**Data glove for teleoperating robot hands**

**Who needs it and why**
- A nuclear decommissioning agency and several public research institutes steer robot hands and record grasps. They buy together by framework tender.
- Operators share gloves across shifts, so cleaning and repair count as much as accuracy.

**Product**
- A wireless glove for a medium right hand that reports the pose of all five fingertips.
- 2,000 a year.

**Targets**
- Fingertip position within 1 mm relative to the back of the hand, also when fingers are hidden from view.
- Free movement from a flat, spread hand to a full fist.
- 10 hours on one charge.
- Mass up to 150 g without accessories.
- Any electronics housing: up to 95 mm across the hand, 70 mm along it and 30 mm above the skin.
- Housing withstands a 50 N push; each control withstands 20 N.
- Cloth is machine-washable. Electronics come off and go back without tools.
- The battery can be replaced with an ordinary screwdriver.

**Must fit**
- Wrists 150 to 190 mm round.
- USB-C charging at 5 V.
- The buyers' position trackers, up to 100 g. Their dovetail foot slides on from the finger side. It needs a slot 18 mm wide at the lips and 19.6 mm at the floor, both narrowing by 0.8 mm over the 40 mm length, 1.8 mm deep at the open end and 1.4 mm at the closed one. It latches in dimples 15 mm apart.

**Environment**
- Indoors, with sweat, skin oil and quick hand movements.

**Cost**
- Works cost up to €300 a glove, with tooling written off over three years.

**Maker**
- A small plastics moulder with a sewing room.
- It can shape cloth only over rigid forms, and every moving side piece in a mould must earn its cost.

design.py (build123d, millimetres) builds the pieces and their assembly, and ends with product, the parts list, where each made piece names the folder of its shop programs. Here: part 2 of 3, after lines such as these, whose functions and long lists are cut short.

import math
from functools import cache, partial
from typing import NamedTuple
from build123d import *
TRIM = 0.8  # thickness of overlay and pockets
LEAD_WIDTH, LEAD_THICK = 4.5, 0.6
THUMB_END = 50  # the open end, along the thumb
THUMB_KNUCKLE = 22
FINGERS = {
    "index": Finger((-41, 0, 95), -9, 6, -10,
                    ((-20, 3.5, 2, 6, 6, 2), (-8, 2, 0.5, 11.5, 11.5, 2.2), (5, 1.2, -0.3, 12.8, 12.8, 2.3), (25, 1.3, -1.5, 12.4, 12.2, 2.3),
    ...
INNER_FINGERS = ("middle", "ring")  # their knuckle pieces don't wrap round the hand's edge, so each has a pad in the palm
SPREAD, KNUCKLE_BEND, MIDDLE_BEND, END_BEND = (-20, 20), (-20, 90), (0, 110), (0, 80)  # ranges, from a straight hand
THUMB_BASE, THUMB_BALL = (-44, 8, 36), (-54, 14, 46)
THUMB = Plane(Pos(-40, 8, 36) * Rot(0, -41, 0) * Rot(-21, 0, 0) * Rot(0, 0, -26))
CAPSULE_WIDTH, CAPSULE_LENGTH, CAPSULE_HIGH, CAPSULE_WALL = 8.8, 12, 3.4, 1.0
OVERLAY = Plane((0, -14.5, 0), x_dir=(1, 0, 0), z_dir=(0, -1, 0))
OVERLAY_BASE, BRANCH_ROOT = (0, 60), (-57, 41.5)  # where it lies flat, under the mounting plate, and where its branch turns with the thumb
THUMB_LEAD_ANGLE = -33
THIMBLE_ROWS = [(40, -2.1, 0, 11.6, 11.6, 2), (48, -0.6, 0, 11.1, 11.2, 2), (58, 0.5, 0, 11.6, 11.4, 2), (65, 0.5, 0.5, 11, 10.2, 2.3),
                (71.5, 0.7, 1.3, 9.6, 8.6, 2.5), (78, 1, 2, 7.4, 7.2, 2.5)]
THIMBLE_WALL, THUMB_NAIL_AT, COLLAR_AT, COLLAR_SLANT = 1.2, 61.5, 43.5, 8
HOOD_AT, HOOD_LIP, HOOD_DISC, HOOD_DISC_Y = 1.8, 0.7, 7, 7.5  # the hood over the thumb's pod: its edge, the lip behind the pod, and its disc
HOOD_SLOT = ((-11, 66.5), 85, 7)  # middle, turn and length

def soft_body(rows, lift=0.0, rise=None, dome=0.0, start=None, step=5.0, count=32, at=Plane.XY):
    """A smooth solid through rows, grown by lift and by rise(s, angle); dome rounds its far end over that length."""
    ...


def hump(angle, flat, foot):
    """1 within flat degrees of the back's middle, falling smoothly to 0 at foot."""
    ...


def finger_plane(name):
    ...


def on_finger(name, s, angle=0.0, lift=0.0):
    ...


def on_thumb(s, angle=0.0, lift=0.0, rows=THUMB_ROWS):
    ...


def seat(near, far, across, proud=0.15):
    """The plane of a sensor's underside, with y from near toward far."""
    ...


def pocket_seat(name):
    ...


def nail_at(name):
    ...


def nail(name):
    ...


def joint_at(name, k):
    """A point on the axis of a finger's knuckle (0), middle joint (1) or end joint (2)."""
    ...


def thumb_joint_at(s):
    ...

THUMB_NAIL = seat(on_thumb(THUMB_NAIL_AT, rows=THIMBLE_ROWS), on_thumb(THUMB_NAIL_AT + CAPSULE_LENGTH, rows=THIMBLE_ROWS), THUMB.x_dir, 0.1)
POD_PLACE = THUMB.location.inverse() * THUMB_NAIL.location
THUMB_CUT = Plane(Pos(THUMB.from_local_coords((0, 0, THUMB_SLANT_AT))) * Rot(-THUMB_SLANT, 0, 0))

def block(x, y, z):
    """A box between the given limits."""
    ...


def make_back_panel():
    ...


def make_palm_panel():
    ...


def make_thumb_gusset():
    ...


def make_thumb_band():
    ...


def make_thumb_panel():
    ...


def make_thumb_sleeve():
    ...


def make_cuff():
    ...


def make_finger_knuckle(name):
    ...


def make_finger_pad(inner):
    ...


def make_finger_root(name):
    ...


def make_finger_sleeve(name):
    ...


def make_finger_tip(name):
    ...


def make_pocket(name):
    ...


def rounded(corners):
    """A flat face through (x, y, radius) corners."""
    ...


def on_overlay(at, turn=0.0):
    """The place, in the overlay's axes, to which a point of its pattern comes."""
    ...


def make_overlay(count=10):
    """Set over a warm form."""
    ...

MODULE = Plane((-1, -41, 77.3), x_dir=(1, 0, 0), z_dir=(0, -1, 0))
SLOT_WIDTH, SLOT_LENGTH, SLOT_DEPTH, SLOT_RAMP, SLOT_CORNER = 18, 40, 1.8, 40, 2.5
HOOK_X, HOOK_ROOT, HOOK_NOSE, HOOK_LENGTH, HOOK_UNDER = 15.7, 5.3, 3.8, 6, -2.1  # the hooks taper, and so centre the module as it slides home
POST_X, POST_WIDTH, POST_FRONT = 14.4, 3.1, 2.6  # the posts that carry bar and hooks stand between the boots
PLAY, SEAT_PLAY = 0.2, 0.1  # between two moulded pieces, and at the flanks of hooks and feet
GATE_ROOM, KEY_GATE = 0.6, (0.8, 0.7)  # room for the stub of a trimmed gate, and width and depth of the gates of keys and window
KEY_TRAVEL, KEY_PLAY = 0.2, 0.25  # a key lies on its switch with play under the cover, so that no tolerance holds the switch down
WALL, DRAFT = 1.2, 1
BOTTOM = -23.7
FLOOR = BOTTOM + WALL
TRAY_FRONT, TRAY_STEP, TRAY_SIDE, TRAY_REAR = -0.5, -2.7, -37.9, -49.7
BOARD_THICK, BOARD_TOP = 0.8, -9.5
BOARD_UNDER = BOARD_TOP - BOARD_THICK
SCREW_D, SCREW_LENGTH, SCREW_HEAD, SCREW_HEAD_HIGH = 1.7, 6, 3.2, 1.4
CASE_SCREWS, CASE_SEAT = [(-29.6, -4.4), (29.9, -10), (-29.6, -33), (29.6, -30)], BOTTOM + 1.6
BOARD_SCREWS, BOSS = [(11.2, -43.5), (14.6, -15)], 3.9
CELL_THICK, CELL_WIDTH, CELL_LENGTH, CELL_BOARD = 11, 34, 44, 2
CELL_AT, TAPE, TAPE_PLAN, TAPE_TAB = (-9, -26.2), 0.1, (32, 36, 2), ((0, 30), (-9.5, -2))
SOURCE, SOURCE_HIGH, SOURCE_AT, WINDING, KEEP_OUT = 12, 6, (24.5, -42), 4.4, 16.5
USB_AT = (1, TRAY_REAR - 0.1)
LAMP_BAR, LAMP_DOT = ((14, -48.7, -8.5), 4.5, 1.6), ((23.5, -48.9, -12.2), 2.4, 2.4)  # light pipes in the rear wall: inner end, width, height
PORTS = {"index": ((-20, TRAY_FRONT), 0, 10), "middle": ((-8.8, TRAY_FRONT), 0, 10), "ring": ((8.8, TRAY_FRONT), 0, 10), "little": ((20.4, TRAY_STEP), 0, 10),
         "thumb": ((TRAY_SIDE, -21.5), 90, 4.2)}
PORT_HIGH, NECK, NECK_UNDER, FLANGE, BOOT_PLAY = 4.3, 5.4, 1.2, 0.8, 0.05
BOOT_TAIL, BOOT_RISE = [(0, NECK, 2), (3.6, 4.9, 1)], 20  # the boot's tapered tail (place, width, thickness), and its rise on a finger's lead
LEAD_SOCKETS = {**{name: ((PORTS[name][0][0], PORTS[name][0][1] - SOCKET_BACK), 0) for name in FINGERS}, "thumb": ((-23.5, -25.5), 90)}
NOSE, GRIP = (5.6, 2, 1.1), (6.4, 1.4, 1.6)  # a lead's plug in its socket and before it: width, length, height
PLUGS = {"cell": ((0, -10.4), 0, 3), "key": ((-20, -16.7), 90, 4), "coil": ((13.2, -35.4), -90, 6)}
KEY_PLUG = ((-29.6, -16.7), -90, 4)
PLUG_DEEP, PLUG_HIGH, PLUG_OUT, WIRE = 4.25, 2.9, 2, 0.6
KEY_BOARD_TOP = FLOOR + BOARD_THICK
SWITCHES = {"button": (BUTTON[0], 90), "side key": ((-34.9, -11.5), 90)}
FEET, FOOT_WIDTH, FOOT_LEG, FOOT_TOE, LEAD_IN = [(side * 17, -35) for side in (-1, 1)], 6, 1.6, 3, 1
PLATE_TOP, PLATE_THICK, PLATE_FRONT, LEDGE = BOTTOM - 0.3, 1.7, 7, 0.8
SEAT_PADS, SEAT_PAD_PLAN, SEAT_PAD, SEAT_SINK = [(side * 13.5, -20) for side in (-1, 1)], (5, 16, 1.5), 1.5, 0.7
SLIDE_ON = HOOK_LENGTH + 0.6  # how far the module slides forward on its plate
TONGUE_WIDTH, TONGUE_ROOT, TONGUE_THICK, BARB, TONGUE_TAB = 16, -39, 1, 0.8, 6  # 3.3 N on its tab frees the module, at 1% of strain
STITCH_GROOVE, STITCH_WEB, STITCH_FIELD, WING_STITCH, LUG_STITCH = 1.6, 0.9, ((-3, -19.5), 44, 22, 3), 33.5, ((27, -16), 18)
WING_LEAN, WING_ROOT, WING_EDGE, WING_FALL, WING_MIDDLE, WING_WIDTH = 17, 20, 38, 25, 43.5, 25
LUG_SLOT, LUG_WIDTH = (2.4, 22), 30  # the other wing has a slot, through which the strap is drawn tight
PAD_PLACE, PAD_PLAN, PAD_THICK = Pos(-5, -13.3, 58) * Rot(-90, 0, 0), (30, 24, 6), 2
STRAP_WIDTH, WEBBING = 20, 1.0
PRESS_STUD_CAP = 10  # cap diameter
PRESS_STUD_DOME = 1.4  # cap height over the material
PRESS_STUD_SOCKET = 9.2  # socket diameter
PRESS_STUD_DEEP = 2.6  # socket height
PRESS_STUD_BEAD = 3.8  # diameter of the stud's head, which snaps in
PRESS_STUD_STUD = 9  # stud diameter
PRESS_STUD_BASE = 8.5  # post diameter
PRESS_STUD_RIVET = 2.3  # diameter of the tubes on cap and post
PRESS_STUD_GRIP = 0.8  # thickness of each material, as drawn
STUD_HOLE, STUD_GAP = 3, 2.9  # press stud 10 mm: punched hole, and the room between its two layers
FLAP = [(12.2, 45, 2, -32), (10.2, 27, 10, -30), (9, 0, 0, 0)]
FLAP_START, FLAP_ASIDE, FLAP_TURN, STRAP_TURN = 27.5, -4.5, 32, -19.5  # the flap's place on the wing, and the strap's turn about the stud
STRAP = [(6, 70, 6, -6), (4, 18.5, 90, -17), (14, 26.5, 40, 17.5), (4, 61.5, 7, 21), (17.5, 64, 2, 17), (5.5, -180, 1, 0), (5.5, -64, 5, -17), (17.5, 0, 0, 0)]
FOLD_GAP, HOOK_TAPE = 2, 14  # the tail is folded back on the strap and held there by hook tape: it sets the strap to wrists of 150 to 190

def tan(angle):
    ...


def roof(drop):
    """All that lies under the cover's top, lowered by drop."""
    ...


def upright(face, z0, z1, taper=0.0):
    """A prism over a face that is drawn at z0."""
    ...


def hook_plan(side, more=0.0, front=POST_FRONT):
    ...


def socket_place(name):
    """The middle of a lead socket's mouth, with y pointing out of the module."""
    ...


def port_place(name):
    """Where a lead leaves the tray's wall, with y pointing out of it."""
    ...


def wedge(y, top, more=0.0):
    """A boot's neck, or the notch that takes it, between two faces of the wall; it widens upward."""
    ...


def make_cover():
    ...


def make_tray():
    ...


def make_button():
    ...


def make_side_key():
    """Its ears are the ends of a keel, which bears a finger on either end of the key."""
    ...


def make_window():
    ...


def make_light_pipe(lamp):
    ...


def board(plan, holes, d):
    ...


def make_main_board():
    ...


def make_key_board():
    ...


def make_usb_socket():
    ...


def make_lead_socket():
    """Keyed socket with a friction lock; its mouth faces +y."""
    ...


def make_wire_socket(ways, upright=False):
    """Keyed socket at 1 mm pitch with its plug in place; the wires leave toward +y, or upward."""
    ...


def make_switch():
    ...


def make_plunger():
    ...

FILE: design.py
def make_cell():
    with BuildPart() as cell:
        with Locations((0, -CELL_BOARD / 2, CELL_THICK / 2)):
            Box(CELL_WIDTH, CELL_LENGTH - CELL_BOARD, CELL_THICK)
        fillet(cell.edges().filter_by(Axis.Y), 0.25 * CELL_THICK)
        with Locations((0, (CELL_LENGTH - CELL_BOARD) / 2, CELL_THICK / 2)):
            Box(CELL_WIDTH - 3, CELL_BOARD, 0.8 * CELL_THICK)  # the taped protection board
    return cell.part


def pad(plan, thick):
    with BuildPart() as sheet:
        with BuildSketch():
            RectangleRounded(*plan)
        extrude(amount=thick)
    return sheet.part


def make_cell_tape():
    """Its tab runs out over the floor and turns up; a pull on it frees the cell."""
    (near, far), across = TAPE_TAB
    with BuildPart() as tape:
        add(pad(TAPE_PLAN, TAPE))
        add([block((near, far), across, (0, TAPE)), block((far - TAPE, far), across, (0, CELL_THICK / 2))])
    return tape.part


def make_transmitter():
    """Three crossed windings on a flat core with corner guides."""
    with BuildPart() as coil:
        Box(SOURCE - 2.4, SOURCE - 2.4, SOURCE_HIGH - 2)
        Box(WINDING, SOURCE - 1.6, SOURCE_HIGH - 1.2)
        Box(SOURCE - 1, WINDING, SOURCE_HIGH - 0.4)
        Box(SOURCE - 0.4, SOURCE - 0.4, WINDING / 2)
        guide, high = (SOURCE - WINDING) / 2 - 0.4, (SOURCE_HIGH - WINDING / 2) / 2 - 0.2
        with Locations(*[(0, 0, side * (SOURCE_HIGH - high) / 2) for side in (-1, 1)]), GridLocations(SOURCE - guide, SOURCE - guide, 2, 2):
            Box(guide, guide, high)
    return coil.part


def make_screw():
    with BuildPart() as screw:
        Cylinder(SCREW_HEAD / 2, SCREW_HEAD_HIGH, align=(Align.CENTER, Align.CENTER, Align.MIN))
        fillet(screw.edges().sort_by(Axis.Z)[-1], 0.6)
        Cylinder(SCREW_D / 2, SCREW_LENGTH - 1.3, align=(Align.CENTER, Align.CENTER, Align.MAX))
        with Locations((0, 0, 1.3 - SCREW_LENGTH)):
            Cone(0.15, SCREW_D / 2, 1.3, align=(Align.CENTER, Align.CENTER, Align.MAX))
        with Locations((0, 0, SCREW_HEAD_HIGH)):
            Box(1.8, 0.4, 1.4, mode=Mode.SUBTRACT)
            Box(0.4, 1.8, 1.4, mode=Mode.SUBTRACT)
    return screw.part


# ------------------------------------------------------------------ mounting plate and strap
WING_AXES = Pos(0, MODULE.origin.Y - PLATE_TOP, 0) * Rot(0, -WING_LEAN, 0) * Pos(-WING_ROOT, 0, WING_MIDDLE)
WING = Plane(WING_AXES * Plane((0, 0, 0), x_dir=(-1, 0, 0), z_dir=(0, -1, 0)).location * Rot(0, WING_FALL, 0))  # the wing's top face, x outward
FLAP_PLACE = WING.location * Pos((FLAP_START - WING_ROOT) / math.cos(math.radians(WING_FALL)), FLAP_ASIDE) * Rot(0, 0, FLAP_TURN)


def chain(steps, count=8):
    """For each step: where its flat begins, and places round its bend whose y lies along the bend's axis."""
    here, links = Location(), []
    for length, angle, radius, skew in steps:
        axis, pivot = here * Pos(length, 0) * Rot(0, 0, skew), -radius if angle > 0 else radius + WEBBING
        drift = -math.radians(abs(angle)) * (radius + WEBBING / 2) * tan(skew)
        bend = [axis * Pos(0, drift * k / count, pivot) * Rot(0, angle * k / count, 0) * Pos(0, 0, -pivot) for k in range(count + 1)]
        links.append((here, bend))
        here = bend[-1] * Rot(0, 0, -skew)
    return links


STUD = FLAP_PLACE * chain(FLAP)[-1][1][0]  # the middle of the press stud, on the flap's underside
STRAP_PLACE = STUD * Pos(0, 0, -STUD_GAP - WEBBING) * Rot(0, 0, STRAP_TURN)
FOLD = [angle for _, angle, _, _ in STRAP].index(-180)
# In the module's axes, between the two layers: the fold's axis, and the line where the strap comes up to its wing.
LUG, LUG_EDGE = [MODULE.location.inverse() * STRAP_PLACE * place * Pos(0, 0, WEBBING + FOLD_GAP / 2) for place in (chain(STRAP)[FOLD][1][0], chain(STRAP)[FOLD - 1][1][-1])]
HOOK_PLACE = STRAP_PLACE * chain(STRAP)[-1][1][0] * Pos(-HOOK_TAPE / 2, 0, WEBBING)


def strap(steps, eye):
    """A straight strip along a chain of flats and bends, with a round end and the stud's hole at eye."""
    def across(place, skew):
        half = STRAP_WIDTH / 2 / math.cos(math.radians(skew))
        return [(place * Pos(0, side * half, z)).position for side, z in ((-1, 0), (1, 0), (1, WEBBING), (-1, WEBBING))]

    with BuildPart() as webbing:
        last = across(Location(), 0)
        for (start, bend), (_, angle, _, skew) in zip(chain(steps), steps):
            sections = [across(place, skew) for place in bend]
            extrude(Face(Wire.make_polygon([*last[:2], *sections[0][1::-1]])), WEBBING, dir=Plane(start).z_dir)
            if angle:
                add(Solid.make_loft([Wire.make_polygon(section) for section in sections]))
            last = sections[-1]
        with BuildSketch(Plane(eye)):
            Circle(STRAP_WIDTH / 2)
            Rectangle(STRAP_WIDTH, STRAP_WIDTH, align=(Align.MIN, Align.CENTER), mode=Mode.INTERSECT)
        extrude(amount=WEBBING)
        with Locations(eye):
            Cylinder(STUD_HOLE / 2, 3 * WEBBING, mode=Mode.SUBTRACT)
    return webbing.part


def make_flap():
    return strap(FLAP, chain(FLAP)[-1][1][0])


def make_strap():
    return strap(STRAP, Rot(0, 0, 180))


def make_hook_tape():
    return pad((HOOK_TAPE, STRAP_WIDTH - 2, 1), FOLD_GAP)


def make_press_stud_cap():
    with BuildPart() as cap:
        Cylinder(PRESS_STUD_CAP / 2, PRESS_STUD_DOME, align=(Align.CENTER, Align.CENTER, Align.MIN))
        fillet(cap.edges().group_by(Axis.Z)[-1], PRESS_STUD_DOME * 0.85)
        Cylinder(PRESS_STUD_RIVET / 2, PRESS_STUD_GRIP + 0.4, align=(Align.CENTER, Align.CENTER, Align.MAX))
        with Locations((0, 0, -PRESS_STUD_GRIP - 0.4)):
            Cylinder(PRESS_STUD_RIVET / 2 + 0.3, 0.35, align=(Align.CENTER, Align.CENTER, Align.MAX))  # riveted over inside the socket
    return cap.part


def make_press_stud_socket():
    with BuildPart() as socket:
        with Locations((0, 0, -PRESS_STUD_GRIP)):
            Cylinder(PRESS_STUD_SOCKET / 2, 0.5 * PRESS_STUD_DEEP, align=(Align.CENTER, Align.CENTER, Align.MAX))
            fillet(socket.edges(), 0.22 * PRESS_STUD_DEEP)  # the rolled rim
            Cylinder(PRESS_STUD_BEAD / 2 + 0.9, PRESS_STUD_DEEP, align=(Align.CENTER, Align.CENTER, Align.MAX))
            fillet(socket.edges().group_by(Axis.Z)[0], 0.4)
            Cylinder(PRESS_STUD_RIVET / 2 + 0.03, PRESS_STUD_DEEP, align=(Align.CENTER, Align.CENTER, Align.MAX), mode=Mode.SUBTRACT)
        with Locations((0, 0, -PRESS_STUD_GRIP - 0.4)):  # room for the stud's head; the spring in it isn't drawn
            Cylinder(PRESS_STUD_BEAD / 2 + 0.08, PRESS_STUD_DEEP, align=(Align.CENTER, Align.CENTER, Align.MAX), mode=Mode.SUBTRACT)
    return socket.part


def make_press_stud_stud():
    tall = PRESS_STUD_DEEP - 1
    with BuildPart() as stud:
        with Locations((0, 0, -PRESS_STUD_GRIP - PRESS_STUD_DEEP + tall)):
            Cylinder(PRESS_STUD_BEAD / 2, 0.6 * tall, align=(Align.CENTER, Align.CENTER, Align.MAX))
            fillet(stud.edges(), 0.28 * tall)
            Cylinder(PRESS_STUD_BEAD / 2 - 0.35, tall, align=(Align.CENTER, Align.CENTER, Align.MAX))  # the neck under the head
        with Locations((0, 0, -PRESS_STUD_GRIP - PRESS_STUD_DEEP)):
            Cylinder(PRESS_STUD_STUD / 2, 0.6, align=(Align.CENTER, Align.CENTER, Align.MAX))
        fillet(stud.edges().group_by(Axis.Z)[0], 0.25)
        Cylinder(PRESS_STUD_RIVET / 2 + 0.03, 8 * PRESS_STUD_DEEP, mode=Mode.SUBTRACT)
    return stud.part


def make_press_stud_post():
    with BuildPart() as post:
        with Locations((0, 0, -2 * PRESS_STUD_GRIP - PRESS_STUD_DEEP - 0.6)):
            Cylinder(PRESS_STUD_BASE / 2, 0.6, align=(Align.CENTER, Align.CENTER, Align.MAX))
            fillet(post.edges().group_by(Axis.Z)[0], 0.35)
            Cylinder(PRESS_STUD_RIVET / 2, PRESS_STUD_GRIP + PRESS_STUD_DEEP - 0.6, align=(Align.CENTER, Align.CENTER, Align.MIN))
            Cylinder(PRESS_STUD_RIVET / 2 - 0.35, 8 * PRESS_STUD_DEEP, mode=Mode.SUBTRACT)
    return post.part


def deck(drop):
    """All that lies under the mounting plate's top, lowered by drop: a saddle, whose wings fall with the back of the hand."""
    with BuildPart(mode=Mode.PRIVATE) as solid:
        add(block((-90, 75), (-95, 30), (-60, PLATE_TOP - drop)))
        for wing in (MODULE.location.inverse() * WING.location, Pos(0, 0, PLATE_THICK / 2) * LUG):
            split(bisect_by=Plane(Pos(0, 0, -drop) * wing), keep=Keep.BOTTOM)
    return solid.part


def hook_cores():
    """The openings under hooks and bar through which the mould reaches them."""
    def core(left, right, rear, front, top, lean):
        return Solid.make_loft([Wire.make_polygon([(left - more, rear - more, z), (right + more, rear - more, z), (right + more, front + more, z), (left - more, front + more, z)])
                                for z, more in ((PLATE_TOP - PLATE_THICK - 1, lean), (top, 0))], ruled=True)

    reach, inner, outer = HOOK_X + HOOK_ROOT / 2, POST_X - POST_WIDTH / 2, POST_X + POST_WIDTH / 2
    gates = [core(left, right, -1, POST_FRONT, HOOK_UNDER, 0.2) for left, right in ((-reach, -outer), (-inner, inner), (outer, reach))]
    return [core(-reach, reach, -HOOK_LENGTH - 0.5, PLAY, HOOK_UNDER, 0.3), *gates]


def hook_ramps():
    """The lead-in under each hook's nose."""
    ramp = rounded([(-HOOK_LENGTH - 0.3, HOOK_UNDER, 0), (1.5 - HOOK_LENGTH, HOOK_UNDER, 0), (-HOOK_LENGTH - 0.3, HOOK_UNDER + 0.55, 0)])
    return [Solid.extrude(Plane.YZ.offset(side * HOOK_X - HOOK_ROOT / 2) * ramp, (HOOK_ROOT, 0, 0)) for side in (-1, 1)]


def on_wing(out, across):
    return tuple((MODULE.location.inverse() * WING_AXES * Pos(WING_ROOT - out, 0, across)).position)[:2]


def plate_hollows():
    """The stitch grooves on the back and on each wing, and the seats of the two pads."""
    at, width, length, radius = STITCH_FIELD
    with BuildSketch(mode=Mode.PRIVATE) as track:
        with Locations(at):
            RectangleRounded(width + STITCH_GROOVE, length + STITCH_GROOVE, radius + STITCH_GROOVE / 2)
            RectangleRounded(width - STITCH_GROOVE, length - STITCH_GROOVE, radius - STITCH_GROOVE / 2, mode=Mode.SUBTRACT)
    with BuildSketch(mode=Mode.PRIVATE) as seats, Locations(*SEAT_PADS):
        RectangleRounded(*[size + 2 * PLAY for size in SEAT_PAD_PLAN])
    seam = [(*on_wing(WING_STITCH + out * STITCH_GROOVE / 2, side * (STRAP_WIDTH / 2 - 0.5)), 0.5) for out, side in ((-1, -1), (1, -1), (1, 1), (-1, 1))]
    grooves = [track.face(), rounded(seam), Pos(*LUG_STITCH[0]) * Face.make_rect(STITCH_GROOVE, LUG_STITCH[1])]
    return [*[upright(face, -40, BOTTOM) - deck(PLATE_THICK - STITCH_WEB) for face in grooves], *[upright(face, PLATE_TOP - SEAT_SINK, BOTTOM) for face in seats.faces()]]


def keyhole(x, y):
    """It takes a foot that comes down a little aside, and narrows to its ledge."""
    rear = y - FOOT_LEG - SLIDE_ON - LEAD_IN
    left, right = [[(x + way * (FOOT_WIDTH / 2 + more), at, 0) for more, at in ((LEAD_IN, rear), (LEAD_IN, y - 3), (SEAT_PLAY, y - 1), (SEAT_PLAY, y + PLAY))] for way in (-1, 1)]
    under = block((x - FOOT_WIDTH / 2 - SEAT_PLAY, x + FOOT_WIDTH / 2 + SEAT_PLAY), (y, y + FOOT_TOE + PLAY), (-30, PLATE_TOP - LEDGE))
    return upright(rounded(left + right[::-1]), -30, BOTTOM) + under


def tongue_tab():
    """The barb, which stops the module sliding back, and the tab behind it on which a finger presses."""
    face, under = TRAY_REAR - SEAT_PLAY, PLATE_TOP - TONGUE_THICK
    with BuildPart(mode=Mode.PRIVATE) as tab:
        with BuildSketch(Plane.YZ):
            Polygon((face, under), (face, BOTTOM + BARB), (face - 1, BOTTOM + BARB), (face - TONGUE_TAB, BOTTOM + 0.2),
                    (face - TONGUE_TAB, under + 0.5), (face - 2, under), align=None)
        extrude(amount=TONGUE_WIDTH / 2, both=True)
    return tab.part


def make_mounting_plate():
    def on(place, along, across):
        return tuple((place * Pos(along, across)).position)[:2]

    half, rear = WING_WIDTH / 2, TRAY_REAR - 1
    lug = sorted((*on(LUG_EDGE, -1, side * LUG_WIDTH / 2), 2) for side in (-1, 1))
    plan = [(-21, PLATE_FRONT, 2), (-29, -4, 4), (*on_wing(WING_ROOT + 2, half + 2), 3), (*on_wing(WING_EDGE, half), 2), (*on_wing(WING_EDGE, -half), 2),
            (*on_wing(WING_ROOT - 3, -half), 5), (-14, rear, 3), (16, rear, 3), *sorted(lug, key=lambda corner: corner[1]), (30, -20, 3), (30, -6, 4), (21, PLATE_FRONT, 2)]
    with BuildPart() as plate:
        add(upright(rounded(plan), -40, PLATE_TOP))
        add(deck(0), mode=Mode.INTERSECT)
        add(deck(PLATE_THICK), mode=Mode.SUBTRACT)
        slot = [(*on(LUG, 0.3 + along * LUG_SLOT[0], side * LUG_SLOT[1] / 2), 0.8) for along, side in ((0, -1), (1, -1), (1, 1), (0, 1))]
        add(upright(rounded(slot), -40, BOTTOM), mode=Mode.SUBTRACT)
        add(plate_hollows(), mode=Mode.SUBTRACT)
        for side in (-1, 1):  # posts
            foot = Pos(side * POST_X, 2.6, PLATE_TOP - 1) * Wire.make_rect(POST_WIDTH + 0.4, 4.8)
            add(Solid.make_loft([foot, Pos(side * POST_X, (PLAY + POST_FRONT) / 2, HOOK_UNDER) * Wire.make_rect(POST_WIDTH, POST_FRONT - PLAY)], ruled=True))
        add(hook_cores(), mode=Mode.SUBTRACT)
        add([upright(hook_plan(side), HOOK_UNDER, 0) & roof(0) for side in (-1, 1)])
        add(hook_ramps(), mode=Mode.SUBTRACT)
        add(block((-POST_X, POST_X), (PLAY + 0.1, POST_FRONT), (-SLOT_DEPTH - 2.6, -SLOT_DEPTH)))  # the bar between them
        add([keyhole(*at) for at in FEET], mode=Mode.SUBTRACT)
        half = TONGUE_WIDTH / 2  # the sprung tongue
        add(block((-half, half), (-60, TONGUE_ROOT), (-30, PLATE_TOP - TONGUE_THICK)), mode=Mode.SUBTRACT)
        add([block(sorted((side * half, side * (half + 1.2))), (-60, TONGUE_ROOT), (-30, BOTTOM)) for side in (-1, 1)], mode=Mode.SUBTRACT)
        add(tongue_tab())
    return plate.part


def make_seat_pad():
    return pad(SEAT_PAD_PLAN, SEAT_PAD)


def make_comfort_pad():
    return pad(PAD_PLAN, PAD_THICK)


# ------------------------------------------------------------------ fingertip sensors
# Axes of a capsule: x across, y toward the fingertip from its rear end, z away from the nail.
SENSOR_BOARD_Z = 0.2
SENSOR_TOP = SENSOR_BOARD_Z + BOARD_THICK
LEAD_Z = SENSOR_TOP + LEAD_THICK / 2
SENSOR_PLAN = [(x * 3.2, y, 0.5) for x, y in ((-1, 2.7), (1, 2.7), (1, CAPSULE_LENGTH - 1.1), (-1, CAPSULE_LENGTH - 1.1))]
COIL, COIL_HIGH, COIL_Y = 5, 1.35, 8.2
LEAD_LAP = 5.2  # how far the lead reaches into the capsule
BOOT = [(-3.5, 4.9, 0.9), (0, 5.6, 1.2), (1.1, 5.6, 1.2)]  # the lead's tapered strain relief: place, width, thickness
BOOT_COLLAR = (6.6, 1.3, 1.2)  # behind the capsule's wall, it takes any pull off the solder
# A cradle is sewn on each nail like a button. The capsule rides up its ramp and drops between four square shoulders, where the pocket keeps it down.
CRADLE_PLAY, CRADLE_RAIL, CRADLE_HIGH, CRADLE_FOOT, CRADLE_SILL, THREAD_HOLE, THREAD_PITCH = 0.05, 0.8, 1.4, 2.8, 0.65, 1, 3.4
CAPSULE_GATE = (1.5, 0.7)  # width and depth, in the capsule's front face; the cradle's shoulder is relieved before it
TAG_PLAN, TAG_THICK = (6, 3.2, 1), 1.5


def capsule_room():
    with BuildPart(mode=Mode.PRIVATE) as room:
        with BuildSketch(), Locations((0, CAPSULE_LENGTH / 2)):
            RectangleRounded(CAPSULE_WIDTH - 2 * CAPSULE_WALL, CAPSULE_LENGTH - 2 * CAPSULE_WALL, 0.5)
        extrude(amount=CAPSULE_HIGH - CAPSULE_WALL)
        Box(BOOT[-1][1], 2 * CAPSULE_WALL + 1, LEAD_Z + BOOT[-1][2] / 2, align=(Align.CENTER, Align.CENTER, Align.MIN))
        split(bisect_by=Plane.XZ, keep=Keep.BOTTOM)
    return room.part


def capsule_body():
    with BuildPart(mode=Mode.PRIVATE) as body:
        with BuildSketch(), Locations((0, CAPSULE_LENGTH / 2)):
            RectangleRounded(CAPSULE_WIDTH, CAPSULE_LENGTH, 1.4)
        extrude(amount=CAPSULE_HIGH)
        fillet(body.edges().group_by(Axis.Z)[-1], 0.9)
    return body.part


def make_capsule():
    with BuildPart() as capsule:
        add(capsule_body())
        add(capsule_room(), mode=Mode.SUBTRACT)
    return capsule.part


def make_cradle():
    half, rear, front = CAPSULE_WIDTH / 2 + CRADLE_PLAY + CRADLE_RAIL, -CRADLE_FOOT, CAPSULE_LENGTH + CRADLE_FOOT
    with BuildPart() as cradle:
        with BuildSketch(Plane.YZ):
            Polygon((rear, 0), (front, 0), (front, CRADLE_SILL), (CAPSULE_LENGTH + CRADLE_RAIL, CRADLE_HIGH), (-0.5, CRADLE_HIGH), (rear, CRADLE_SILL), align=None)
        extrude(amount=half, both=True)
        plan = [(half, rear, 1), (half, CAPSULE_LENGTH, 2), (THREAD_PITCH, front, 1)]
        add(upright(rounded(plan + [(-x, y, radius) for x, y, radius in plan[::-1]]), 0, CRADLE_HIGH), mode=Mode.INTERSECT)
        with BuildSketch():
            with Locations((0, CAPSULE_LENGTH / 2)):
                RectangleRounded(CAPSULE_WIDTH + 2 * CRADLE_PLAY, CAPSULE_LENGTH + 2 * CRADLE_PLAY, 1.4)
                with GridLocations(THREAD_PITCH, CAPSULE_LENGTH + CRADLE_FOOT, 2, 2):
                    Circle(THREAD_HOLE / 2)
            with Locations((0, CAPSULE_LENGTH)):
                RectangleRounded(CAPSULE_GATE[0] + GATE_ROOM, 2 * GATE_ROOM, 0.5)
        extrude(amount=CRADLE_HIGH, mode=Mode.SUBTRACT)
        with Locations((0, 1, CRADLE_SILL)):  # the way for the lead's boot
            Box(BOOT[-1][1] + 2 * PLAY, CRADLE_FOOT + 1, CRADLE_HIGH, align=(Align.CENTER, Align.MAX, Align.MIN), mode=Mode.SUBTRACT)
    return cradle.part


def lead_end():
    """A lead's end in its capsule, with the boot that is moulded on it."""
    with BuildPart(mode=Mode.PRIVATE) as end:
        add(Solid.make_loft([Plane.XZ.offset(-y) * Pos(0, LEAD_Z) * Wire.make_rect(width, thick) for y, width, thick in BOOT], ruled=True))
        with Locations((0, BOOT[-1][0], LEAD_Z)):
            Box(*BOOT_COLLAR, align=(Align.CENTER, Align.MIN, Align.CENTER))
            Box(LEAD_WIDTH, LEAD_LAP - BOOT[-1][0], LEAD_THICK, align=(Align.CENTER, Align.MIN, Align.CENTER))
    return end.part


def make_sensor_board():
    return board(SENSOR_PLAN, [], 0)


def make_receiver():
    with BuildPart() as coil:
        Box(COIL, COIL, COIL_HIGH, align=(Align.CENTER, Align.CENTER, Align.MIN))
        with Locations((0, 0, COIL_HIGH)):  # the crossed windings lie in these grooves
            Box(COIL, 1.6, 0.3, mode=Mode.SUBTRACT)
            Box(1.6, COIL, 0.3, mode=Mode.SUBTRACT)
    return coil.part


def make_potting():
    with BuildPart() as resin:
        add(capsule_room())
        add([Pos(0, 0, SENSOR_BOARD_Z) * make_sensor_board(), Pos(0, COIL_Y, SENSOR_TOP) * make_receiver()], mode=Mode.SUBTRACT)
        add(lead_end(), mode=Mode.SUBTRACT)
    return resin.part


def make_tip_tag():
    return pad(TAG_PLAN, TAG_THICK)


def tag_place(name):
    tip = FINGERS[name].rows[-1]
    return finger_plane(name).location * Pos(tip[1], tip[2] - 3.6, tip[0] + TRIM - 1.1) * Rot(24, 0, 0)


@cache
def thimble_body(lift, hood=0.0):
    rows, middle = [(THIMBLE_ROWS[0][0] - 3, *THIMBLE_ROWS[0][1:]), *THIMBLE_ROWS], THUMB_NAIL_AT + CAPSULE_LENGTH / 2 + 1.5
    return soft_body(rows, lift, lambda s, angle: hood * hump(angle, 24, 75) * hump(s - middle, 5, 12), dome=3, step=2)


def thimble_windows():
    """Over the end joint, in its crease, and at the thumb's pad."""
    base = THIMBLE_ROWS[0][0] - 2
    outlines = ([(-20, base, 0), (4, base, 0), (-1, 47, 4), (-4, 58.5, 4), (-20, 59.5, 0)], [(4, THUMB_END + 1, 2), (20, THUMB_END + 1, 0), (20, 58, 0), (5, 57, 2)],
                [(20, 65, 0), (20, 90, 0), (1, 90, 0), (2, 64, 3)])
    return [Solid.extrude(Plane.YZ.offset(-20) * rounded(corners), (40, 0, 0)) for corners in outlines]

def hood_slots():
    """A slot in each flank of the hood, which lets it give."""
    (y, s), turn, length = HOOD_SLOT
    with BuildPart(mode=Mode.PRIVATE) as slots:
        for side in (-1, 1):
            with BuildSketch(Plane.YZ.offset(THIMBLE_ROWS[-2][1] + side * (CAPSULE_WIDTH / 2 + THIMBLE_WALL + 0.4))), Locations((y, s)):
                SlotOverall(length, 1.2, rotation=turn)
            extrude(amount=side * 10)
    return slots.solids()


def thimble_outside():
    with BuildPart(mode=Mode.PRIVATE) as body:
        add(thimble_body(0, CAPSULE_HIGH + THIMBLE_WALL))
        split(bisect_by=Plane((0, 0, COLLAR_AT), z_dir=(-tan(COLLAR_SLANT), 0, 1)))
        with Locations(POD_PLACE * Pos(0, HOOD_DISC_Y, CAPSULE_HIGH)):
            Cylinder(HOOD_DISC / 2, THIMBLE_WALL + 1, align=(Align.CENTER, Align.CENTER, Align.MIN))
        add([*thimble_windows(), *hood_slots()], mode=Mode.SUBTRACT)
    return body.part


def pod_room():
    """Under the hood, and the way by which the pod is pushed in, up a ramp and over the lip."""
    door = rounded([(-30, -0.3, 0), (-3, -0.3, 0), (0, HOOD_LIP, 0), (HOOD_AT, HOOD_LIP, 0), (HOOD_AT, 8, 0), (-30, 8, 0)])
    return POD_PLACE * (Solid.extrude(Plane.YZ.offset(-CAPSULE_WIDTH / 2 - 0.5) * door, (CAPSULE_WIDTH + 1, 0, 0)) + capsule_body())


def make_thimble():
    """A cap with a hood over the thumb's nail, a band behind the pad, and two straps to a collar that laps the sleeve by 5 to 8."""
    with BuildPart() as thimble:
        add(thimble_outside())
        add([thimble_body(-THIMBLE_WALL), pod_room()], mode=Mode.SUBTRACT)
    return thimble.part


# ------------------------------------------------------------------ leads
# A lead is a stretch cable: its wires lie in a wave in a soft tape, which gives by 40% at 1 N. A full fist takes its arch and stretches it by
# at most 16%, on a thick finger by 30%. It leaves the module through a tapered boot, and no bend is tighter than ten times its thickness.
LEAD_BEND, LEAD_LIFT = 6.5, LEAD_THICK / 2
# The arches, from the boot to the slit: point, and the way that the flat side faces. They stay under the accessory slot
ARCHES = {"index": [((-22, -26, 85.4), (-0.6, -0.2, -0.8)), ((-26.6, -31.3, 86.8), (0.3, -0.3, -0.9)), ((-33.7, -35.1, 86.4), (0, -1, -0.1)),
                    ((-41.1, -31.3, 87.1), (-0.8, -0.5, 0.1)), ((-41.9, -22.8, 87.6), (-0.7, 0.1, 0.7))],
          "middle": [((-9.7, -25.2, 84.4), (0.1, -0.6, -0.8)), ((-9.4, -31.7, 87.1), (0.2, -0.5, -0.9)), ((-10, -34.6, 89.8), (0.1, -0.9, -0.5)), ((-11.2, -35.4, 94.4), (-0.1, -1, 0.2)),
                     ((-12.3, -32.4, 98.5), (-0.3, -0.5, 0.8)), ((-12.5, -28, 99.4), (-0.2, 0.1, 1)), ((-11.6, -21.6, 97.4), (-0.1, 0.1, 1))],
          "ring": [((7.8, -24.3, 83.6), (-0.1, -0.7, -0.7)), ((8.6, -31.3, 87.7), (-0.6, -0.7, -0.5)), ((13.2, -33.4, 93.1), (0, -0.9, 0.3)),
                   ((18.3, -26.9, 96.2), (0.6, -0.1, 0.8)), ((17.6, -18, 94.1), (0.2, 0, 1))],
          "little": [((18.8, -26.8, 83.9), (-0.3, -0.6, -0.7)), ((19.6, -31, 87.9), (-0.5, -0.8, -0.3)), ((22.5, -31.9, 92.8), (-0.2, -0.9, 0.4)),
                     ((28.5, -23.8, 97.2), (0.4, -0.2, 0.9)), ((33, -14.5, 95.1), (0.5, 0.1, 0.9))],
          "thumb": [((-50.7, -19.9, 53.9), (-0.7, -0.4, 0.6)), ((-54.8, -16.6, 46.2), (-0.7, -0.7, 0.3)), ((-61.3, -17, 38.8), (-0.3, -1, 0)),
                    ((-66.6, -11.5, 32.8), (-0.3, -0.4, -0.9)), ((-68.8, -3.1, 35), (-0.8, 0.2, -0.6)), ((-68.7, 3.2, 39.2), (-0.9, 0.4, 0.1))]}
THUMB_LANDING, THUMB_RUN = 25, [(30, THUMB_LEAD_ANGLE, LEAD_LIFT), (36, THUMB_LEAD_ANGLE, LEAD_LIFT), (45, -30, 0.9), (50, -16, 2)]  # place, angle, lift
CORD = [(-46.5, 84.5, 0.5), (-44, 83.5, 0.9), (-41.5, 80.5, 1.2), (-39.5, 74.5, 1.2), (-39.5, 69, 1.2), (-41.5, 67, 0.9), (-45.5, 68, 0.5)]  # place on the overlay, height
CORD_D = 1.5  # the cord and its keeper are sewn on
KEEPER = OVERLAY.location * on_overlay((-43, 72), 4) * Pos(0, 0, TRIM - 0.05)


def ribbon(stations, ways_out, step):
    """Sections of a flat lead through (point, way that its flat side faces) stations, after the first."""
    points, ways = [Vector(p) for p, _ in stations], [Vector(w).normalized() for _, w in stations]
    path = Edge.make_spline(points, ways_out, scale=False)
    marks = [path.param_at_point(p) for p in points]
    count, sections = round(path.length / step), []
    for t in [k / count for k in range(1, count + 1)]:
        i = min(max(sum(m <= t for m in marks) - 1, 0), len(points) - 2)
        way = ways[i] + (ways[i + 1] - ways[i]) * ((t - marks[i]) / (marks[i + 1] - marks[i]))
        along = path.tangent_at(t)
        sections.append(Plane(path.position_at(t), x_dir=way.cross(along), z_dir=along) * Wire.make_rect(LEAD_WIDTH, LEAD_THICK))
    return sections


def landing(name):
    """The plane in which a lead comes to lie on the knit, just beyond its slit, with y along the lead."""
    def on(ahead, lift):
        return on_finger(name, FINGERS[name].tab[0] + ahead, 0, lift) if name in FINGERS else on_thumb(THUMB_LANDING + ahead, THUMB_LEAD_ANGLE, lift)

    along = on(1, 0) - on(-1, 0)
    return seat(on(0, LEAD_LIFT), on(0, LEAD_LIFT) + along, finger_plane(name).x_dir if name in FINGERS else along.cross(on(0, 1) - on(0, 0)), 0)


def arch(name):
    """A lead's stations from its boot, over its arch, and down through its slit."""
    start, turns = lead_mouth(name), [landing(name) * Pos(0, 0, LEAD_BEND) * Rot(-angle, 0, 0) * Pos(0, 0, -LEAD_BEND) for angle in (50, 25, 0)]
    return [(start.origin, start.z_dir), *ARCHES[name], *[(Plane(turn).origin, Plane(turn).z_dir) for turn in turns]]


def into(capsule):
    return [(capsule.from_local_coords((0, y, LEAD_Z)), capsule.z_dir) for y in (BOOT[0][0], BOOT[0][0] / 2, BOOT[1][0])]


def tail_place(name):
    """The root of a boot's tail."""
    return port_place(name) * Pos(0, BOOT_PLAY + FLANGE) * Rot(BOOT_RISE if name in FINGERS else 0, 0, 0)


def lead_mouth(name):
    """The plane in which a lead leaves its boot, with y along the lead."""
    return Plane(MODULE.location * tail_place(name) * Pos(0, BOOT_TAIL[-1][0]))


def make_lead_boot(name):
    """A lead's end in the module: the boot, in which the wires step up toward the board's level, a slack length, and the plug."""
    port, socket, top = port_place(name), socket_place(name), PORTS[name][2]
    inner, half = -WALL - BOOT_PLAY, NECK / 2 + FLANGE
    start, end = Plane(port * Pos(0, inner - FLANGE / 2, top - 1)), Plane(socket * Pos(0, GRIP[1] - 0.4))
    slack = Edge.make_spline([start.origin, end.origin], tangents=[-start.y_dir, -end.y_dir])
    with BuildPart() as boot:
        add(port * wedge((inner, BOOT_PLAY), top))
        add([port * block((-half, half), y, (-NECK_UNDER - FLANGE, top)) for y in ((inner - FLANGE, inner), (BOOT_PLAY, BOOT_PLAY + FLANGE))])
        tail = [(-FLANGE / 2, *BOOT_TAIL[0][1:]), *BOOT_TAIL]
        add(tail_place(name) * Solid.make_loft([Plane.XZ.offset(-y) * Wire.make_rect(width, thick) for y, width, thick in tail], ruled=True))
        ways = [slack.tangent_at(k / 12) for k in range(13)]
        add(Solid.make_loft([Plane(slack.position_at(k / 12), x_dir=end.x_dir - way * end.x_dir.dot(way), z_dir=way) * Wire.make_rect(LEAD_WIDTH, LEAD_THICK)
                             for k, way in enumerate(ways)]))
        with Locations(socket):
            Box(*NOSE, align=(Align.CENTER, Align.MAX, Align.CENTER))
            Box(*GRIP, align=(Align.CENTER, Align.MIN, Align.CENTER))
        with Locations(tail_place(name)):
            Box(LEAD_WIDTH, BOOT_TAIL[-1][0], LEAD_THICK, align=(Align.CENTER, Align.MIN, Align.CENTER), mode=Mode.SUBTRACT)
    return boot.part


def run(name):
    """A lead's stations from under its tab to near its capsule."""
    if name not in FINGERS:
        return [(landing(name).origin, landing(name).z_dir), *[(on_thumb(s, angle, lift), landing(name).z_dir) for s, angle, lift in THUMB_RUN]]
    start, end = FINGERS[name].tab[0], nail_at(name) - 13
    return [(on_finger(name, start + (end - start) * k / 7, 0, LEAD_LIFT), -finger_plane(name).y_dir) for k in range(8)]


def make_lead(name, step=1.2):
    """From the root of its boot's tail, over its arch, and along the finger into the capsule."""
    start, down, capsule = lead_mouth(name), landing(name), nail(name) if name in FINGERS else THUMB_NAIL
    in_boot = [(start.from_local_coords((0, y)), start.z_dir) for y in (-BOOT_TAIL[-1][0] - step, 0)]
    with BuildPart() as lead:
        add(Solid.make_loft([*ribbon(in_boot, [start.y_dir] * 2, step), *ribbon(arch(name), [start.y_dir, down.y_dir], step),
                             *ribbon(run(name) + into(capsule), [down.y_dir, capsule.y_dir], step)]))
        add(capsule * lead_end())
    return lead.part


def make_cord():
    with BuildPart() as cord:
        with BuildLine() as path:
            Spline(*[(OVERLAY.location * on_overlay((x, y)) * Pos(0, 0, TRIM + high)).position for x, y, high in CORD])
        with BuildSketch(Plane(path.line @ 0, z_dir=path.line % 0)):
            Circle(CORD_D / 2)
        sweep()
    return cord.part


def make_cord_keeper():
    with BuildPart() as keeper:
        with BuildSketch(Plane.XZ):
            with Locations((0, 0.9)), GridLocations(1.7, 1, 2, 1):
                Circle(0.9)
            Rectangle(3.5, 0.9, align=(Align.CENTER, Align.MIN))
        extrude(amount=3.4, both=True)
    return keeper.part


if __name__ == "__main__":
    module, thumb, nails = MODULE.location, THUMB.location, [nail(name).location for name in FINGERS]
    sensors, stud = [*nails, THUMB_NAIL.location], STUD * Pos(0, 0, WEBBING)
    on_board = lambda at, turn=0, z=BOARD_TOP: module * Pos(*at, z) * Rot(0, 0, turn)
    capsule, cradle, tip_tag, sensor_board, receiver, potting = make_capsule(), make_cradle(), make_tip_tag(), make_sensor_board(), make_receiver(), make_potting()
    lead_socket, switch, plunger, screw, seat_pad = make_lead_socket(), make_switch(), make_plunger(), make_screw(), make_seat_pad()
    screws = [*[Pos(*at, CASE_SEAT) * Rot(180, 0, 0) for at in CASE_SCREWS], *[Pos(*at, BOARD_TOP) for at in BOARD_SCREWS]]
    assembly = Compound(children=[
        make_back_panel(),  # Back panel-1
        make_palm_panel(),  # Palm panel-1
        make_cuff(),  # Cuff-1
        make_thumb_gusset(),  # Thumb gusset-1
        make_thumb_band(),  # Thumb band-1
        THUMB_CUT.location * make_thumb_panel(),  # Thumb panel-1
        thumb * make_thumb_sleeve(),  # Thumb sleeve-1
        thumb * make_thimble(),  # Thimble-1
        make_finger_knuckle("index"),  # Index knuckle-1
        make_finger_root("index"),  # Index root-1
        make_finger_sleeve("index"),  # Index sleeve-1
        make_finger_tip("index"),  # Index tip-1
        pocket_seat("index").location * make_pocket("index"),  # Index pocket-1
        module * make_lead_boot("index"),  # Index lead boot-1
        make_lead("index"),  # Index lead-1
        make_finger_knuckle("middle"),  # Middle knuckle-1
        make_finger_pad("middle"),  # Middle pad-1
        make_finger_root("middle"),  # Middle root-1
        make_finger_sleeve("middle"),  # Middle sleeve-1
        make_finger_tip("middle"),  # Middle tip-1
        pocket_seat("middle").location * make_pocket("middle"),  # Middle pocket-1
        module * make_lead_boot("middle"),  # Middle lead boot-1
        make_lead("middle"),  # Middle lead-1
        make_finger_knuckle("ring"),  # Ring knuckle-1
        make_finger_pad("ring"),  # Ring pad-1
        make_finger_root("ring"),  # Ring root-1
        make_finger_sleeve("ring"),  # Ring sleeve-1
        make_finger_tip("ring"),  # Ring tip-1
        pocket_seat("ring").location * make_pocket("ring"),  # Ring pocket-1
        module * make_lead_boot("ring"),  # Ring lead boot-1
        make_lead("ring"),  # Ring lead-1
        make_finger_knuckle("little"),  # Little knuckle-1
        make_finger_root("little"),  # Little root-1
        make_finger_sleeve("little"),  # Little sleeve-1
        make_finger_tip("little"),  # Little tip-1
        pocket_seat("little").location * make_pocket("little"),  # Little pocket-1
        module * make_lead_boot("little"),  # Little lead boot-1
        make_lead("little"),  # Little lead-1
        OVERLAY.location * make_overlay(),  # Overlay-1
        *[tag_place(name) * tip_tag for name in FINGERS],  # Tip tag
        make_cord(),  # Cord-1
        KEEPER * make_cord_keeper(),  # Cord keeper-1
        *[place * cradle for place in nails],  # Cradle
        *[place * capsule for place in nails],  # Capsule
        THUMB_NAIL.location * capsule,  # Thumb pod-1
        *[place * Pos(0, 0, SENSOR_BOARD_Z) * sensor_board for place in sensors],  # Sensor board
        *[place * Pos(0, COIL_Y, SENSOR_TOP) * receiver for place in sensors],  # Receiver coil
        *[place * potting for place in sensors],  # Potting
        module * make_lead_boot("thumb"),  # Thumb lead boot-1
        make_lead("thumb"),  # Thumb lead-1
        module * make_mounting_plate(),  # Mounting plate-1
        *[on_board(at, z=PLATE_TOP - SEAT_SINK) * seat_pad for at in SEAT_PADS],  # Seat pad
        PAD_PLACE * make_comfort_pad(),  # Comfort pad-1
        FLAP_PLACE * make_flap(),  # Flap-1
        STRAP_PLACE * make_strap(),  # Strap-1
        HOOK_PLACE * make_hook_tape(),  # Hook tape-1
        stud * make_press_stud_cap(),  # Stud cap-1
        stud * make_press_stud_socket(),  # Stud socket-1
        stud * make_press_stud_stud(),  # Stud-1
        stud * make_press_stud_post(),  # Stud post-1
        module * make_tray(),  # Tray-1
        module * make_cover(),  # Cover-1
        module * make_button(),  # Button-1
        module * make_side_key(),  # Side key-1
        module * make_window(),  # Window-1
        module * Pos(*LAMP_BAR[0]) * Rot(90, 0, 0) * make_light_pipe(LAMP_BAR),  # Lamp bar-1
        module * Pos(*LAMP_DOT[0]) * Rot(90, 0, 0) * make_light_pipe(LAMP_DOT),  # Lamp lens-1
        on_board((0, 0), z=BOARD_UNDER) * make_main_board(),  # Main board-1
        on_board((0, 0), z=FLOOR) * make_key_board(),  # Key board-1
        on_board(USB_AT) * make_usb_socket(),  # USB socket-1
        *[module * socket_place(name) * lead_socket for name in LEAD_SOCKETS],  # Lead socket
        on_board(*PLUGS["cell"][:2]) * make_wire_socket(PLUGS["cell"][2]),  # Cell socket-1
        on_board(*PLUGS["coil"][:2]) * make_wire_socket(PLUGS["coil"][2]),  # Coil socket-1
        on_board(*PLUGS["key"][:2]) * make_wire_socket(PLUGS["key"][2]),  # Key socket-1
        on_board(*KEY_PLUG[:2], KEY_BOARD_TOP) * make_wire_socket(KEY_PLUG[2], upright=True),  # Key board socket-1
        *[on_board(at, turn, KEY_BOARD_TOP) * switch for at, turn in SWITCHES.values()],  # Switch
        *[on_board(at, turn, KEY_BOARD_TOP) * plunger for at, turn in SWITCHES.values()],  # Switch plunger
        on_board(CELL_AT, z=FLOOR) * make_cell_tape(),  # Cell tape-1
        on_board(CELL_AT, z=FLOOR + TAPE) * make_cell(),  # Cell-1
        on_board(SOURCE_AT, z=FLOOR + SOURCE_HIGH / 2) * make_transmitter(),  # Transmitter coil-1
        *[module * place * screw for place in screws],  # Screw
    ])

    # ---------------------------------------------------------------- the product
    def made(name, material, finish, like=None):
        return {name: {"folder": (like or name).lower().replace(" ", "_"), "material": material, "finish": finish}}

    def bought(name, what, material, finish, grams):
        return {name: {"bought": what, "material": material, "finish": finish, "grams": grams}}

    def copies(name, count):
        return [f"{name}-{k + 1}" for k in range(count)]

    def xyz(vector):
        return [round(v, 3) for v in Vector(vector)]

    def hand_joint(name, on, moves, at, axis, span, bent, cloth):
        # The hinge is the wearer's joint; the cloth has none, and bends and stretches round it
        return {"name": name, "type": "hinge", "on": on, "moves": moves, "at": xyz(at), "axis": xyz(axis),
                "range": [span[0] - bent, span[1] - bent], "flexes": cloth, "holds_by": "hand"}

    def key_slide(name, moves, lowest):
        return {"name": moves, "type": "slide", "on": "hand", "moves": moves, "at": xyz(MODULE.from_local_coords((*SWITCHES[name][0], KEY_BOARD_TOP))),
                "axis": xyz(-MODULE.z_dir), "range": [lowest, KEY_TRAVEL]}

    def put(names, way, travel):
        return {"put": names, "from": xyz(way), "travel": travel}

    def wire(d, colour, *points):
        world = [MODULE.from_local_coords(p) for p in points]
        ways = [(world[min(k + 1, len(world) - 1)] - world[max(k - 1, 0)]).normalized() for k in range(len(world))]
        return {"d": d, "finish": f"{colour} rubber", "through": [["hand", xyz(p), xyz(way)] for p, way in zip(world, ways)]}

    KNIT_BLACK, SKIN_GREY, LEAD_GREY, SILVER, PALE = "#17171a fabric", "#2b2b2f plastic", "#434348 plastic", "#a6a6ac paint", "#b4b4b8 plastic"
    # A lead is one cable from plug to sensor; the short length that stays in the module is drawn with its boot
    FLAT_CABLE = ("flat stretch lead 4.5 x 0.6, three 42 AWG coaxial wires laid in a wave in soft TPU, 40% at 1 N, 30 V, "
                  "with two boots of hot-melt adhesive moulded on, spliced in the larger to six 32 AWG tails with a crimped DF52 plug, made to order")
    STUD_SET = "press stud 10 mm, four parts, brass, for cloth 0.5-1.2 mm"
    TACT = "tactile switch 3 x 2.5 x 1.6, 3 N, 12 V 50 mA"
    # "fabric" is polyester and elastane, knitted or, in strap and flap, woven; "leather" is synthetic, on a stretch backing
    # The overlay is sewn down along its edges, which leaves a tunnel under each tab; its backing takes the stitches, and the 45% that a fist stretches it
    pieces = {}
    for piece in ("Back panel", "Palm panel", "Cuff", "Thumb gusset", "Thumb band", "Thumb panel", "Thumb sleeve", "Middle pad", "Ring pad", "Flap", "Strap"):
        pieces |= made(piece, "fabric", KNIT_BLACK)
    for finger in [name.title() for name in FINGERS]:
        for piece in ("knuckle", "root", "sleeve", "tip"):
            pieces |= made(f"{finger} {piece}", "fabric", KNIT_BLACK)
        pieces |= made(f"{finger} pocket", "leather", SKIN_GREY)
    for finger in [name.title() for name in PORTS]:
        pieces |= bought(f"{finger} lead boot", FLAT_CABLE, "TPU", LEAD_GREY, 0.3) | bought(f"{finger} lead", FLAT_CABLE, "TPU", LEAD_GREY, 0.5)
    pieces |= {
        **made("Overlay", "leather", SKIN_GREY), **made("Tip tag", "leather", "black plastic"), **made("Cord keeper", "TPU", LEAD_GREY),
        **made("Thimble", "rubber NBR", PALE), **made("Capsule", "ABS", "black plastic"), **made("Thumb pod", "ABS", LEAD_GREY, like="Capsule"),
        **made("Cradle", "PA6", "black plastic"), **made("Mounting plate", "PA6", "black plastic"),
        **made("Comfort pad", "foam", "black foam"), **made("Seat pad", "foam", "black foam"),
        **made("Cover", "PC-ABS", SILVER), **made("Tray", "PC-ABS", "black plastic"), **made("Button", "ABS", SILVER), **made("Side key", "ABS", SILVER),
        **made("Window", "PC", "#66666a plastic"), **made("Main board", "FR4", "green"), **made("Key board", "FR4", "green"), **made("Sensor board", "FR4", "green"),
        **bought("Lamp bar", "light pipe, oblong 4.5 x 1.6, 1.2 long", "PC", "white plastic", 0.01),
        **bought("Lamp lens", "light pipe, round 2.4, 1.2 long", "PC", "white plastic", 0.01),
        **bought("Hook tape", "hook tape 18 mm, sew-on, drawn with the loops that it holds", "fabric", KNIT_BLACK, 0.1),
        **bought("Cell tape", "double-sided stretch-release tape 0.1 mm with pull tab, die-cut", "PET", "black plastic", 0.15),
        **bought("Cord", "elastic cord 1.5 mm", "rubber", LEAD_GREY, 0.1),
        **bought("Stud cap", STUD_SET, "brass", "white paint", 0.35), **bought("Stud socket", STUD_SET, "brass", "black paint", 0.4),
        **bought("Stud", STUD_SET, "brass", "black paint", 0.35), **bought("Stud post", STUD_SET, "brass", "black paint", 0.3),
        **bought("Receiver coil", "three-axis receiver coil 5 x 5 x 1.35, 3 x 2.2 mH, 150 ohm, surface mount, wound to order", "copper", "copper", 0.15),
        **bought("Transmitter coil", "three-axis transmitter coil on ferrite, 12 x 12 x 6, 3 x 300 uH, 12 ohm, 0.2 A, with leads, wound to order", "copper", "copper", 3.8),
        **bought("Potting", "flexible polyurethane potting resin", "resin", "black plastic", 0.08),
        **bought("Cell", "lithium pouch cell 113442, 3.7 V, 1.65 Ah, 11 x 34 x 44, with protection board and thermistor", "aluminium", "aluminium", 32),
        **bought("USB socket", "USB Type-C receptacle, 16 pins, shell stakes 0.6 long, 5 V 3 A", "stainless steel 304", "stainless steel", 0.6),
        **bought("Lead socket", "DF52 socket, keyed, with friction lock, 6 ways, 0.8 mm pitch, 1 A", "PA6", "white plastic", 0.1),
        **bought("Cell socket", "SH socket and plug, 3 ways, 1 mm pitch, 1 A", "PA6", "white plastic", 0.1),
        **bought("Coil socket", "SH socket and plug, 6 ways, 1 mm pitch, 1 A", "PA6", "white plastic", 0.2),
        **bought("Key socket", "SH socket and plug, 4 ways, 1 mm pitch, 1 A", "PA6", "white plastic", 0.15),
        **bought("Key board socket", "SH socket for top entry and plug, 4 ways, 1 mm pitch, 1 A", "PA6", "white plastic", 0.15),
        **bought("Switch", TACT, "PA6", "stainless steel", 0.02), **bought("Switch plunger", TACT, "PA6", "black plastic", 0.01),
        "Screw": {"bought": f"TAPPING {SCREW_D}x{SCREW_LENGTH}", "material": "stainless steel 304", "finish": "stainless steel"},  # not magnetic
    }

    def sensor(k, shell):
        return [shell, f"Sensor board-{k}", f"Receiver coil-{k}", f"Potting-{k}"]

    def sensor_joins(k, shell, lead, holder):
        return [[f"Receiver coil-{k}", f"Sensor board-{k}", "solder"], [lead, f"Sensor board-{k}", "solder"], [lead, lead.replace("lead", "lead boot"), "glue"],
                [f"Potting-{k}", shell, "glue"], [f"Potting-{k}", f"Sensor board-{k}", "glue"], [shell, holder, "snap"]]

    def sensor_steps(k, shell, lead, place):
        return {"group": f"sensor {k}", "steps": [{"put": [f"Sensor board-{k}"]}, put([f"Receiver coil-{k}"], place.z_dir, 5), put([lead], place.z_dir, 5),
                                                  put([shell], place.z_dir, 8), {"put": [f"Potting-{k}"], "in_place": "poured"}]}

    up, out = Vector(0, 0, 1), MODULE.z_dir
    main_sockets, key_sockets = ["USB socket-1", "Cell socket-1", "Coil socket-1", "Key socket-1", *copies("Lead socket", 5)], ["Key board socket-1"]
    boots = [f"{name.title()} lead boot-1" for name in PORTS]
    bodies = {"hand": ["Back panel-1"], "button": ["Button-1"], "side key": ["Side key-1"],
              "button switch": ["Switch plunger-1"], "side key switch": ["Switch plunger-2"],
              "thumb base": ["Thumb gusset-1"], "thumb ball": ["Thumb band-1", "Thumb panel-1"], "thumb link": ["Thumb sleeve-1", "Thimble-1"],
              "thumb tip": [*sensor(5, "Thumb pod-1"), "Thumb lead-1"]}
    joints = [hand_joint("thumb swing", "hand", "thumb base", THUMB_BASE, (0, 0, -1), (0, 50), 21, "Thumb gusset-1"),
              hand_joint("thumb spread", "thumb base", "thumb ball", THUMB_BALL, (0, -1, 0), (0, 50), 41, "Thumb band-1"),
              hand_joint("thumb knuckle", "thumb ball", "thumb link", thumb_joint_at(THUMB_KNUCKLE), -THUMB.x_dir, (0, 55), 0, "Thumb panel-1"),
              hand_joint("thumb end joint", "thumb link", "thumb tip", thumb_joint_at(THUMB_END + 3), -THUMB.x_dir, (0, 80), 0, "Thimble-1"),
              *[key_slide(name, name, -KEY_PLAY) | {"holds_by": "hand"} for name in SWITCHES],  # the dome in its switch lifts each key again
              *[key_slide(name, f"{name} switch", 0) for name in SWITCHES]]
    # Seams and the hems of free edges are drawn without their allowance
    joins = [[a + "-1", b + "-1", "sew"] for a, b in (
        ("Back panel", "Palm panel"), ("Back panel", "Cuff"), ("Palm panel", "Cuff"), ("Back panel", "Thumb gusset"), ("Palm panel", "Thumb gusset"),
        ("Thumb gusset", "Thumb band"), ("Thumb band", "Thumb panel"), ("Thumb panel", "Thumb sleeve"), ("Thumb sleeve", "Thimble"), ("Overlay", "Back panel"),
        ("Comfort pad", "Back panel"), ("Cord", "Overlay"), ("Cord keeper", "Overlay"), ("Flap", "Mounting plate"), ("Hook tape", "Strap"),
        ("Mounting plate", "Overlay"))]  # the plate's stitches go through overlay, back panel and comfort pad
    joins += sensor_joins(5, "Thumb pod-1", "Thumb lead-1", "Thimble-1") + [
        ["Strap-1", "Mounting plate-1", "tie"], ["Tray-1", "Mounting plate-1", "snap"], *[[pad, "Mounting plate-1", "glue"] for pad in copies("Seat pad", 2)],
        ["Window-1", "Cover-1", "glue"], ["Cell tape-1", "Tray-1", "glue"], ["Cell-1", "Cell tape-1", "glue"],
        ["Key board-1", "Tray-1", "glue"],  # by a tape that peels off again
        *[[part, "Tray-1", "glue"] for part in ("Transmitter coil-1", "Lamp bar-1", "Lamp lens-1")],
        *[[part, "Main board-1", "solder"] for part in main_sockets], *[[part, "Key board-1", "solder"] for part in (*key_sockets, *copies("Switch", 2))]]
    slings = [["Overlay-1", "hand", "middle first link"], ["Thumb lead-1", "hand", "thumb tip"]]
    sewing = [{"put": ["Back panel-1"]}, put(["Comfort pad-1"], -out, 10), put(["Palm panel-1"], -out, 30), put(["Cuff-1"], -up, 10), put(["Thumb gusset-1"], (-1, 0, 0), 10),
              put(["Thumb band-1"], (-1, 0, 0), 10), put(["Thumb panel-1"], (-1, 0, 0), 10), put(["Thumb sleeve-1"], THUMB.z_dir, 25)]
    trims, sensing = [put(["Overlay-1"], out + Vector(-0.4, 0, 0), 40)], []
    for k, (name, f) in enumerate(FINGERS.items(), 1):
        knuckle, root, sleeve, tip, pocket, lead = [f"{name.title()} {piece}-1" for piece in ("knuckle", "root", "sleeve", "tip", "pocket", "lead")]
        links, across = [f"{name} {link}" for link in ("knuckle", "first link", "second link", "tip")], -finger_plane(name).x_dir
        bodies |= dict(zip(links, ([knuckle], [root, sleeve], [tip], [pocket, f"Cradle-{k}", f"Tip tag-{k}", lead, *sensor(k, f"Capsule-{k}")])))
        joints += [hand_joint(f"{name} spread", "hand", links[0], f.knuckle, (0, 1, 0), SPREAD, f.bent[0], knuckle),
                   hand_joint(f"{name} knuckle", links[0], links[1], joint_at(name, 0), across, KNUCKLE_BEND, f.bent[1], root),
                   hand_joint(f"{name} second joint", links[1], links[2], joint_at(name, 1), across, MIDDLE_BEND, f.bent[2], sleeve),
                   hand_joint(f"{name} end joint", links[2], links[3], joint_at(name, 2), across, END_BEND, f.bent[3], tip)]
        pad = f"{name.title()} pad-1" if name in INNER_FINGERS else knuckle
        joins += [[a, b, "sew"] for a, b in (("Back panel-1", knuckle), ("Palm panel-1", pad), (knuckle, root), (root, sleeve), (sleeve, tip), (tip, pocket),
                                             ("Overlay-1", knuckle), (f"Cradle-{k}", tip), (f"Tip tag-{k}", pocket))]
        if pad != knuckle:
            joins.append([pad, root, "sew"])
            slings.append([pad, "hand", links[1]])
            sewing.append(put([pad], up, 12))
        joins += sensor_joins(k, f"Capsule-{k}", lead, pocket)
        slings.append([lead, "hand", links[3]])
        sewing += [put([piece], up, 12) for piece in (knuckle, root, sleeve, tip)]
        trims += [put([f"Cradle-{k}"], nail(name).z_dir, 10), put([pocket], pocket_seat(name).z_dir + pocket_seat(name).y_dir, 20),
                  put([f"Tip tag-{k}"], finger_plane(name).z_dir, 6)]
        sensing += [sensor_steps(k, f"Capsule-{k}", lead, nail(name)),
                    {"put": [f"@sensor {k}"], "path": [xyz(nail(name).z_dir * CRADLE_HIGH), xyz(nail(name).z_dir * 2 - nail(name).y_dir * 24)]}]

    def ways(plug):
        return [k - (plug[2] - 1) / 2 for k in range(plug[2])]

    (cell_x, cell_y), (coil_x, coil_y), (link_x, link_y), key_x = PLUGS["cell"][0], PLUGS["coil"][0], PLUGS["key"][0], KEY_PLUG[0][0]
    plug_z, mouth_at, cell_top = BOARD_TOP + PLUG_HIGH / 2, PLUG_DEEP / 2 + PLUG_OUT, FLOOR + TAPE + 0.9 * CELL_THICK
    cell_wires = [wire(WIRE, colour, *[(cell_x + x, y, z) for y, z in ((cell_y + mouth_at, plug_z), (-4.8, -8.3), (-3.8, -9.6), (-4.2, -11.2), (-5, cell_top - 0.3))])
                  for colour, x in zip(("red", "black", "yellow"), ways(PLUGS["cell"]))]
    coil_wires = [wire(WIRE / 2, "red", (coil_x + mouth_at, coil_y + y, plug_z), (20, coil_y + y, plug_z - 0.4), (22.5, -37.5 + y * 0.8, -10),
                       (23.5, -40.5 + y * 0.6, -12), (SOURCE_AT[0], SOURCE_AT[1] + y * 0.6, FLOOR + SOURCE_HIGH - 0.5)) for y in ways(PLUGS["coil"])]
    key_wires = [wire(0.5, "black", *[(x, link_y + y, z) for x, z in ((link_x - mouth_at, plug_z), (-25.5, plug_z), (-27.8, -8.7), (key_x + 0.3, -10.6),
                                                                     (key_x, KEY_BOARD_TOP + PLUG_DEEP + PLUG_OUT))]) for y in ways(KEY_PLUG)]

    def everyone(joint, angle):
        return {f"{name} {joint}": angle for name in FINGERS}

    def thumb_at(*angles):
        return dict(zip(("thumb swing", "thumb spread", "thumb knuckle", "thumb end joint"), angles)) | {"overlay's thumb branch": angles[0]}

    branch = on_overlay(BRANCH_ROOT).position
    product = {
        "name": "Data glove for robot teleoperation", "yearly": 2000, "stands": False,
        "pieces": pieces, "bodies": bodies, "joins": joins, "joints": joints, "slings": slings,
        "limbs": [{"name": "overlay's thumb branch", "of": "Overlay-1", "box": [[-95, 20, -50], [branch.X, 75, 0]], "at": xyz(OVERLAY.from_local_coords(branch)),
                   "axis": [0, 0, -1], "range": [-21, 29]}],
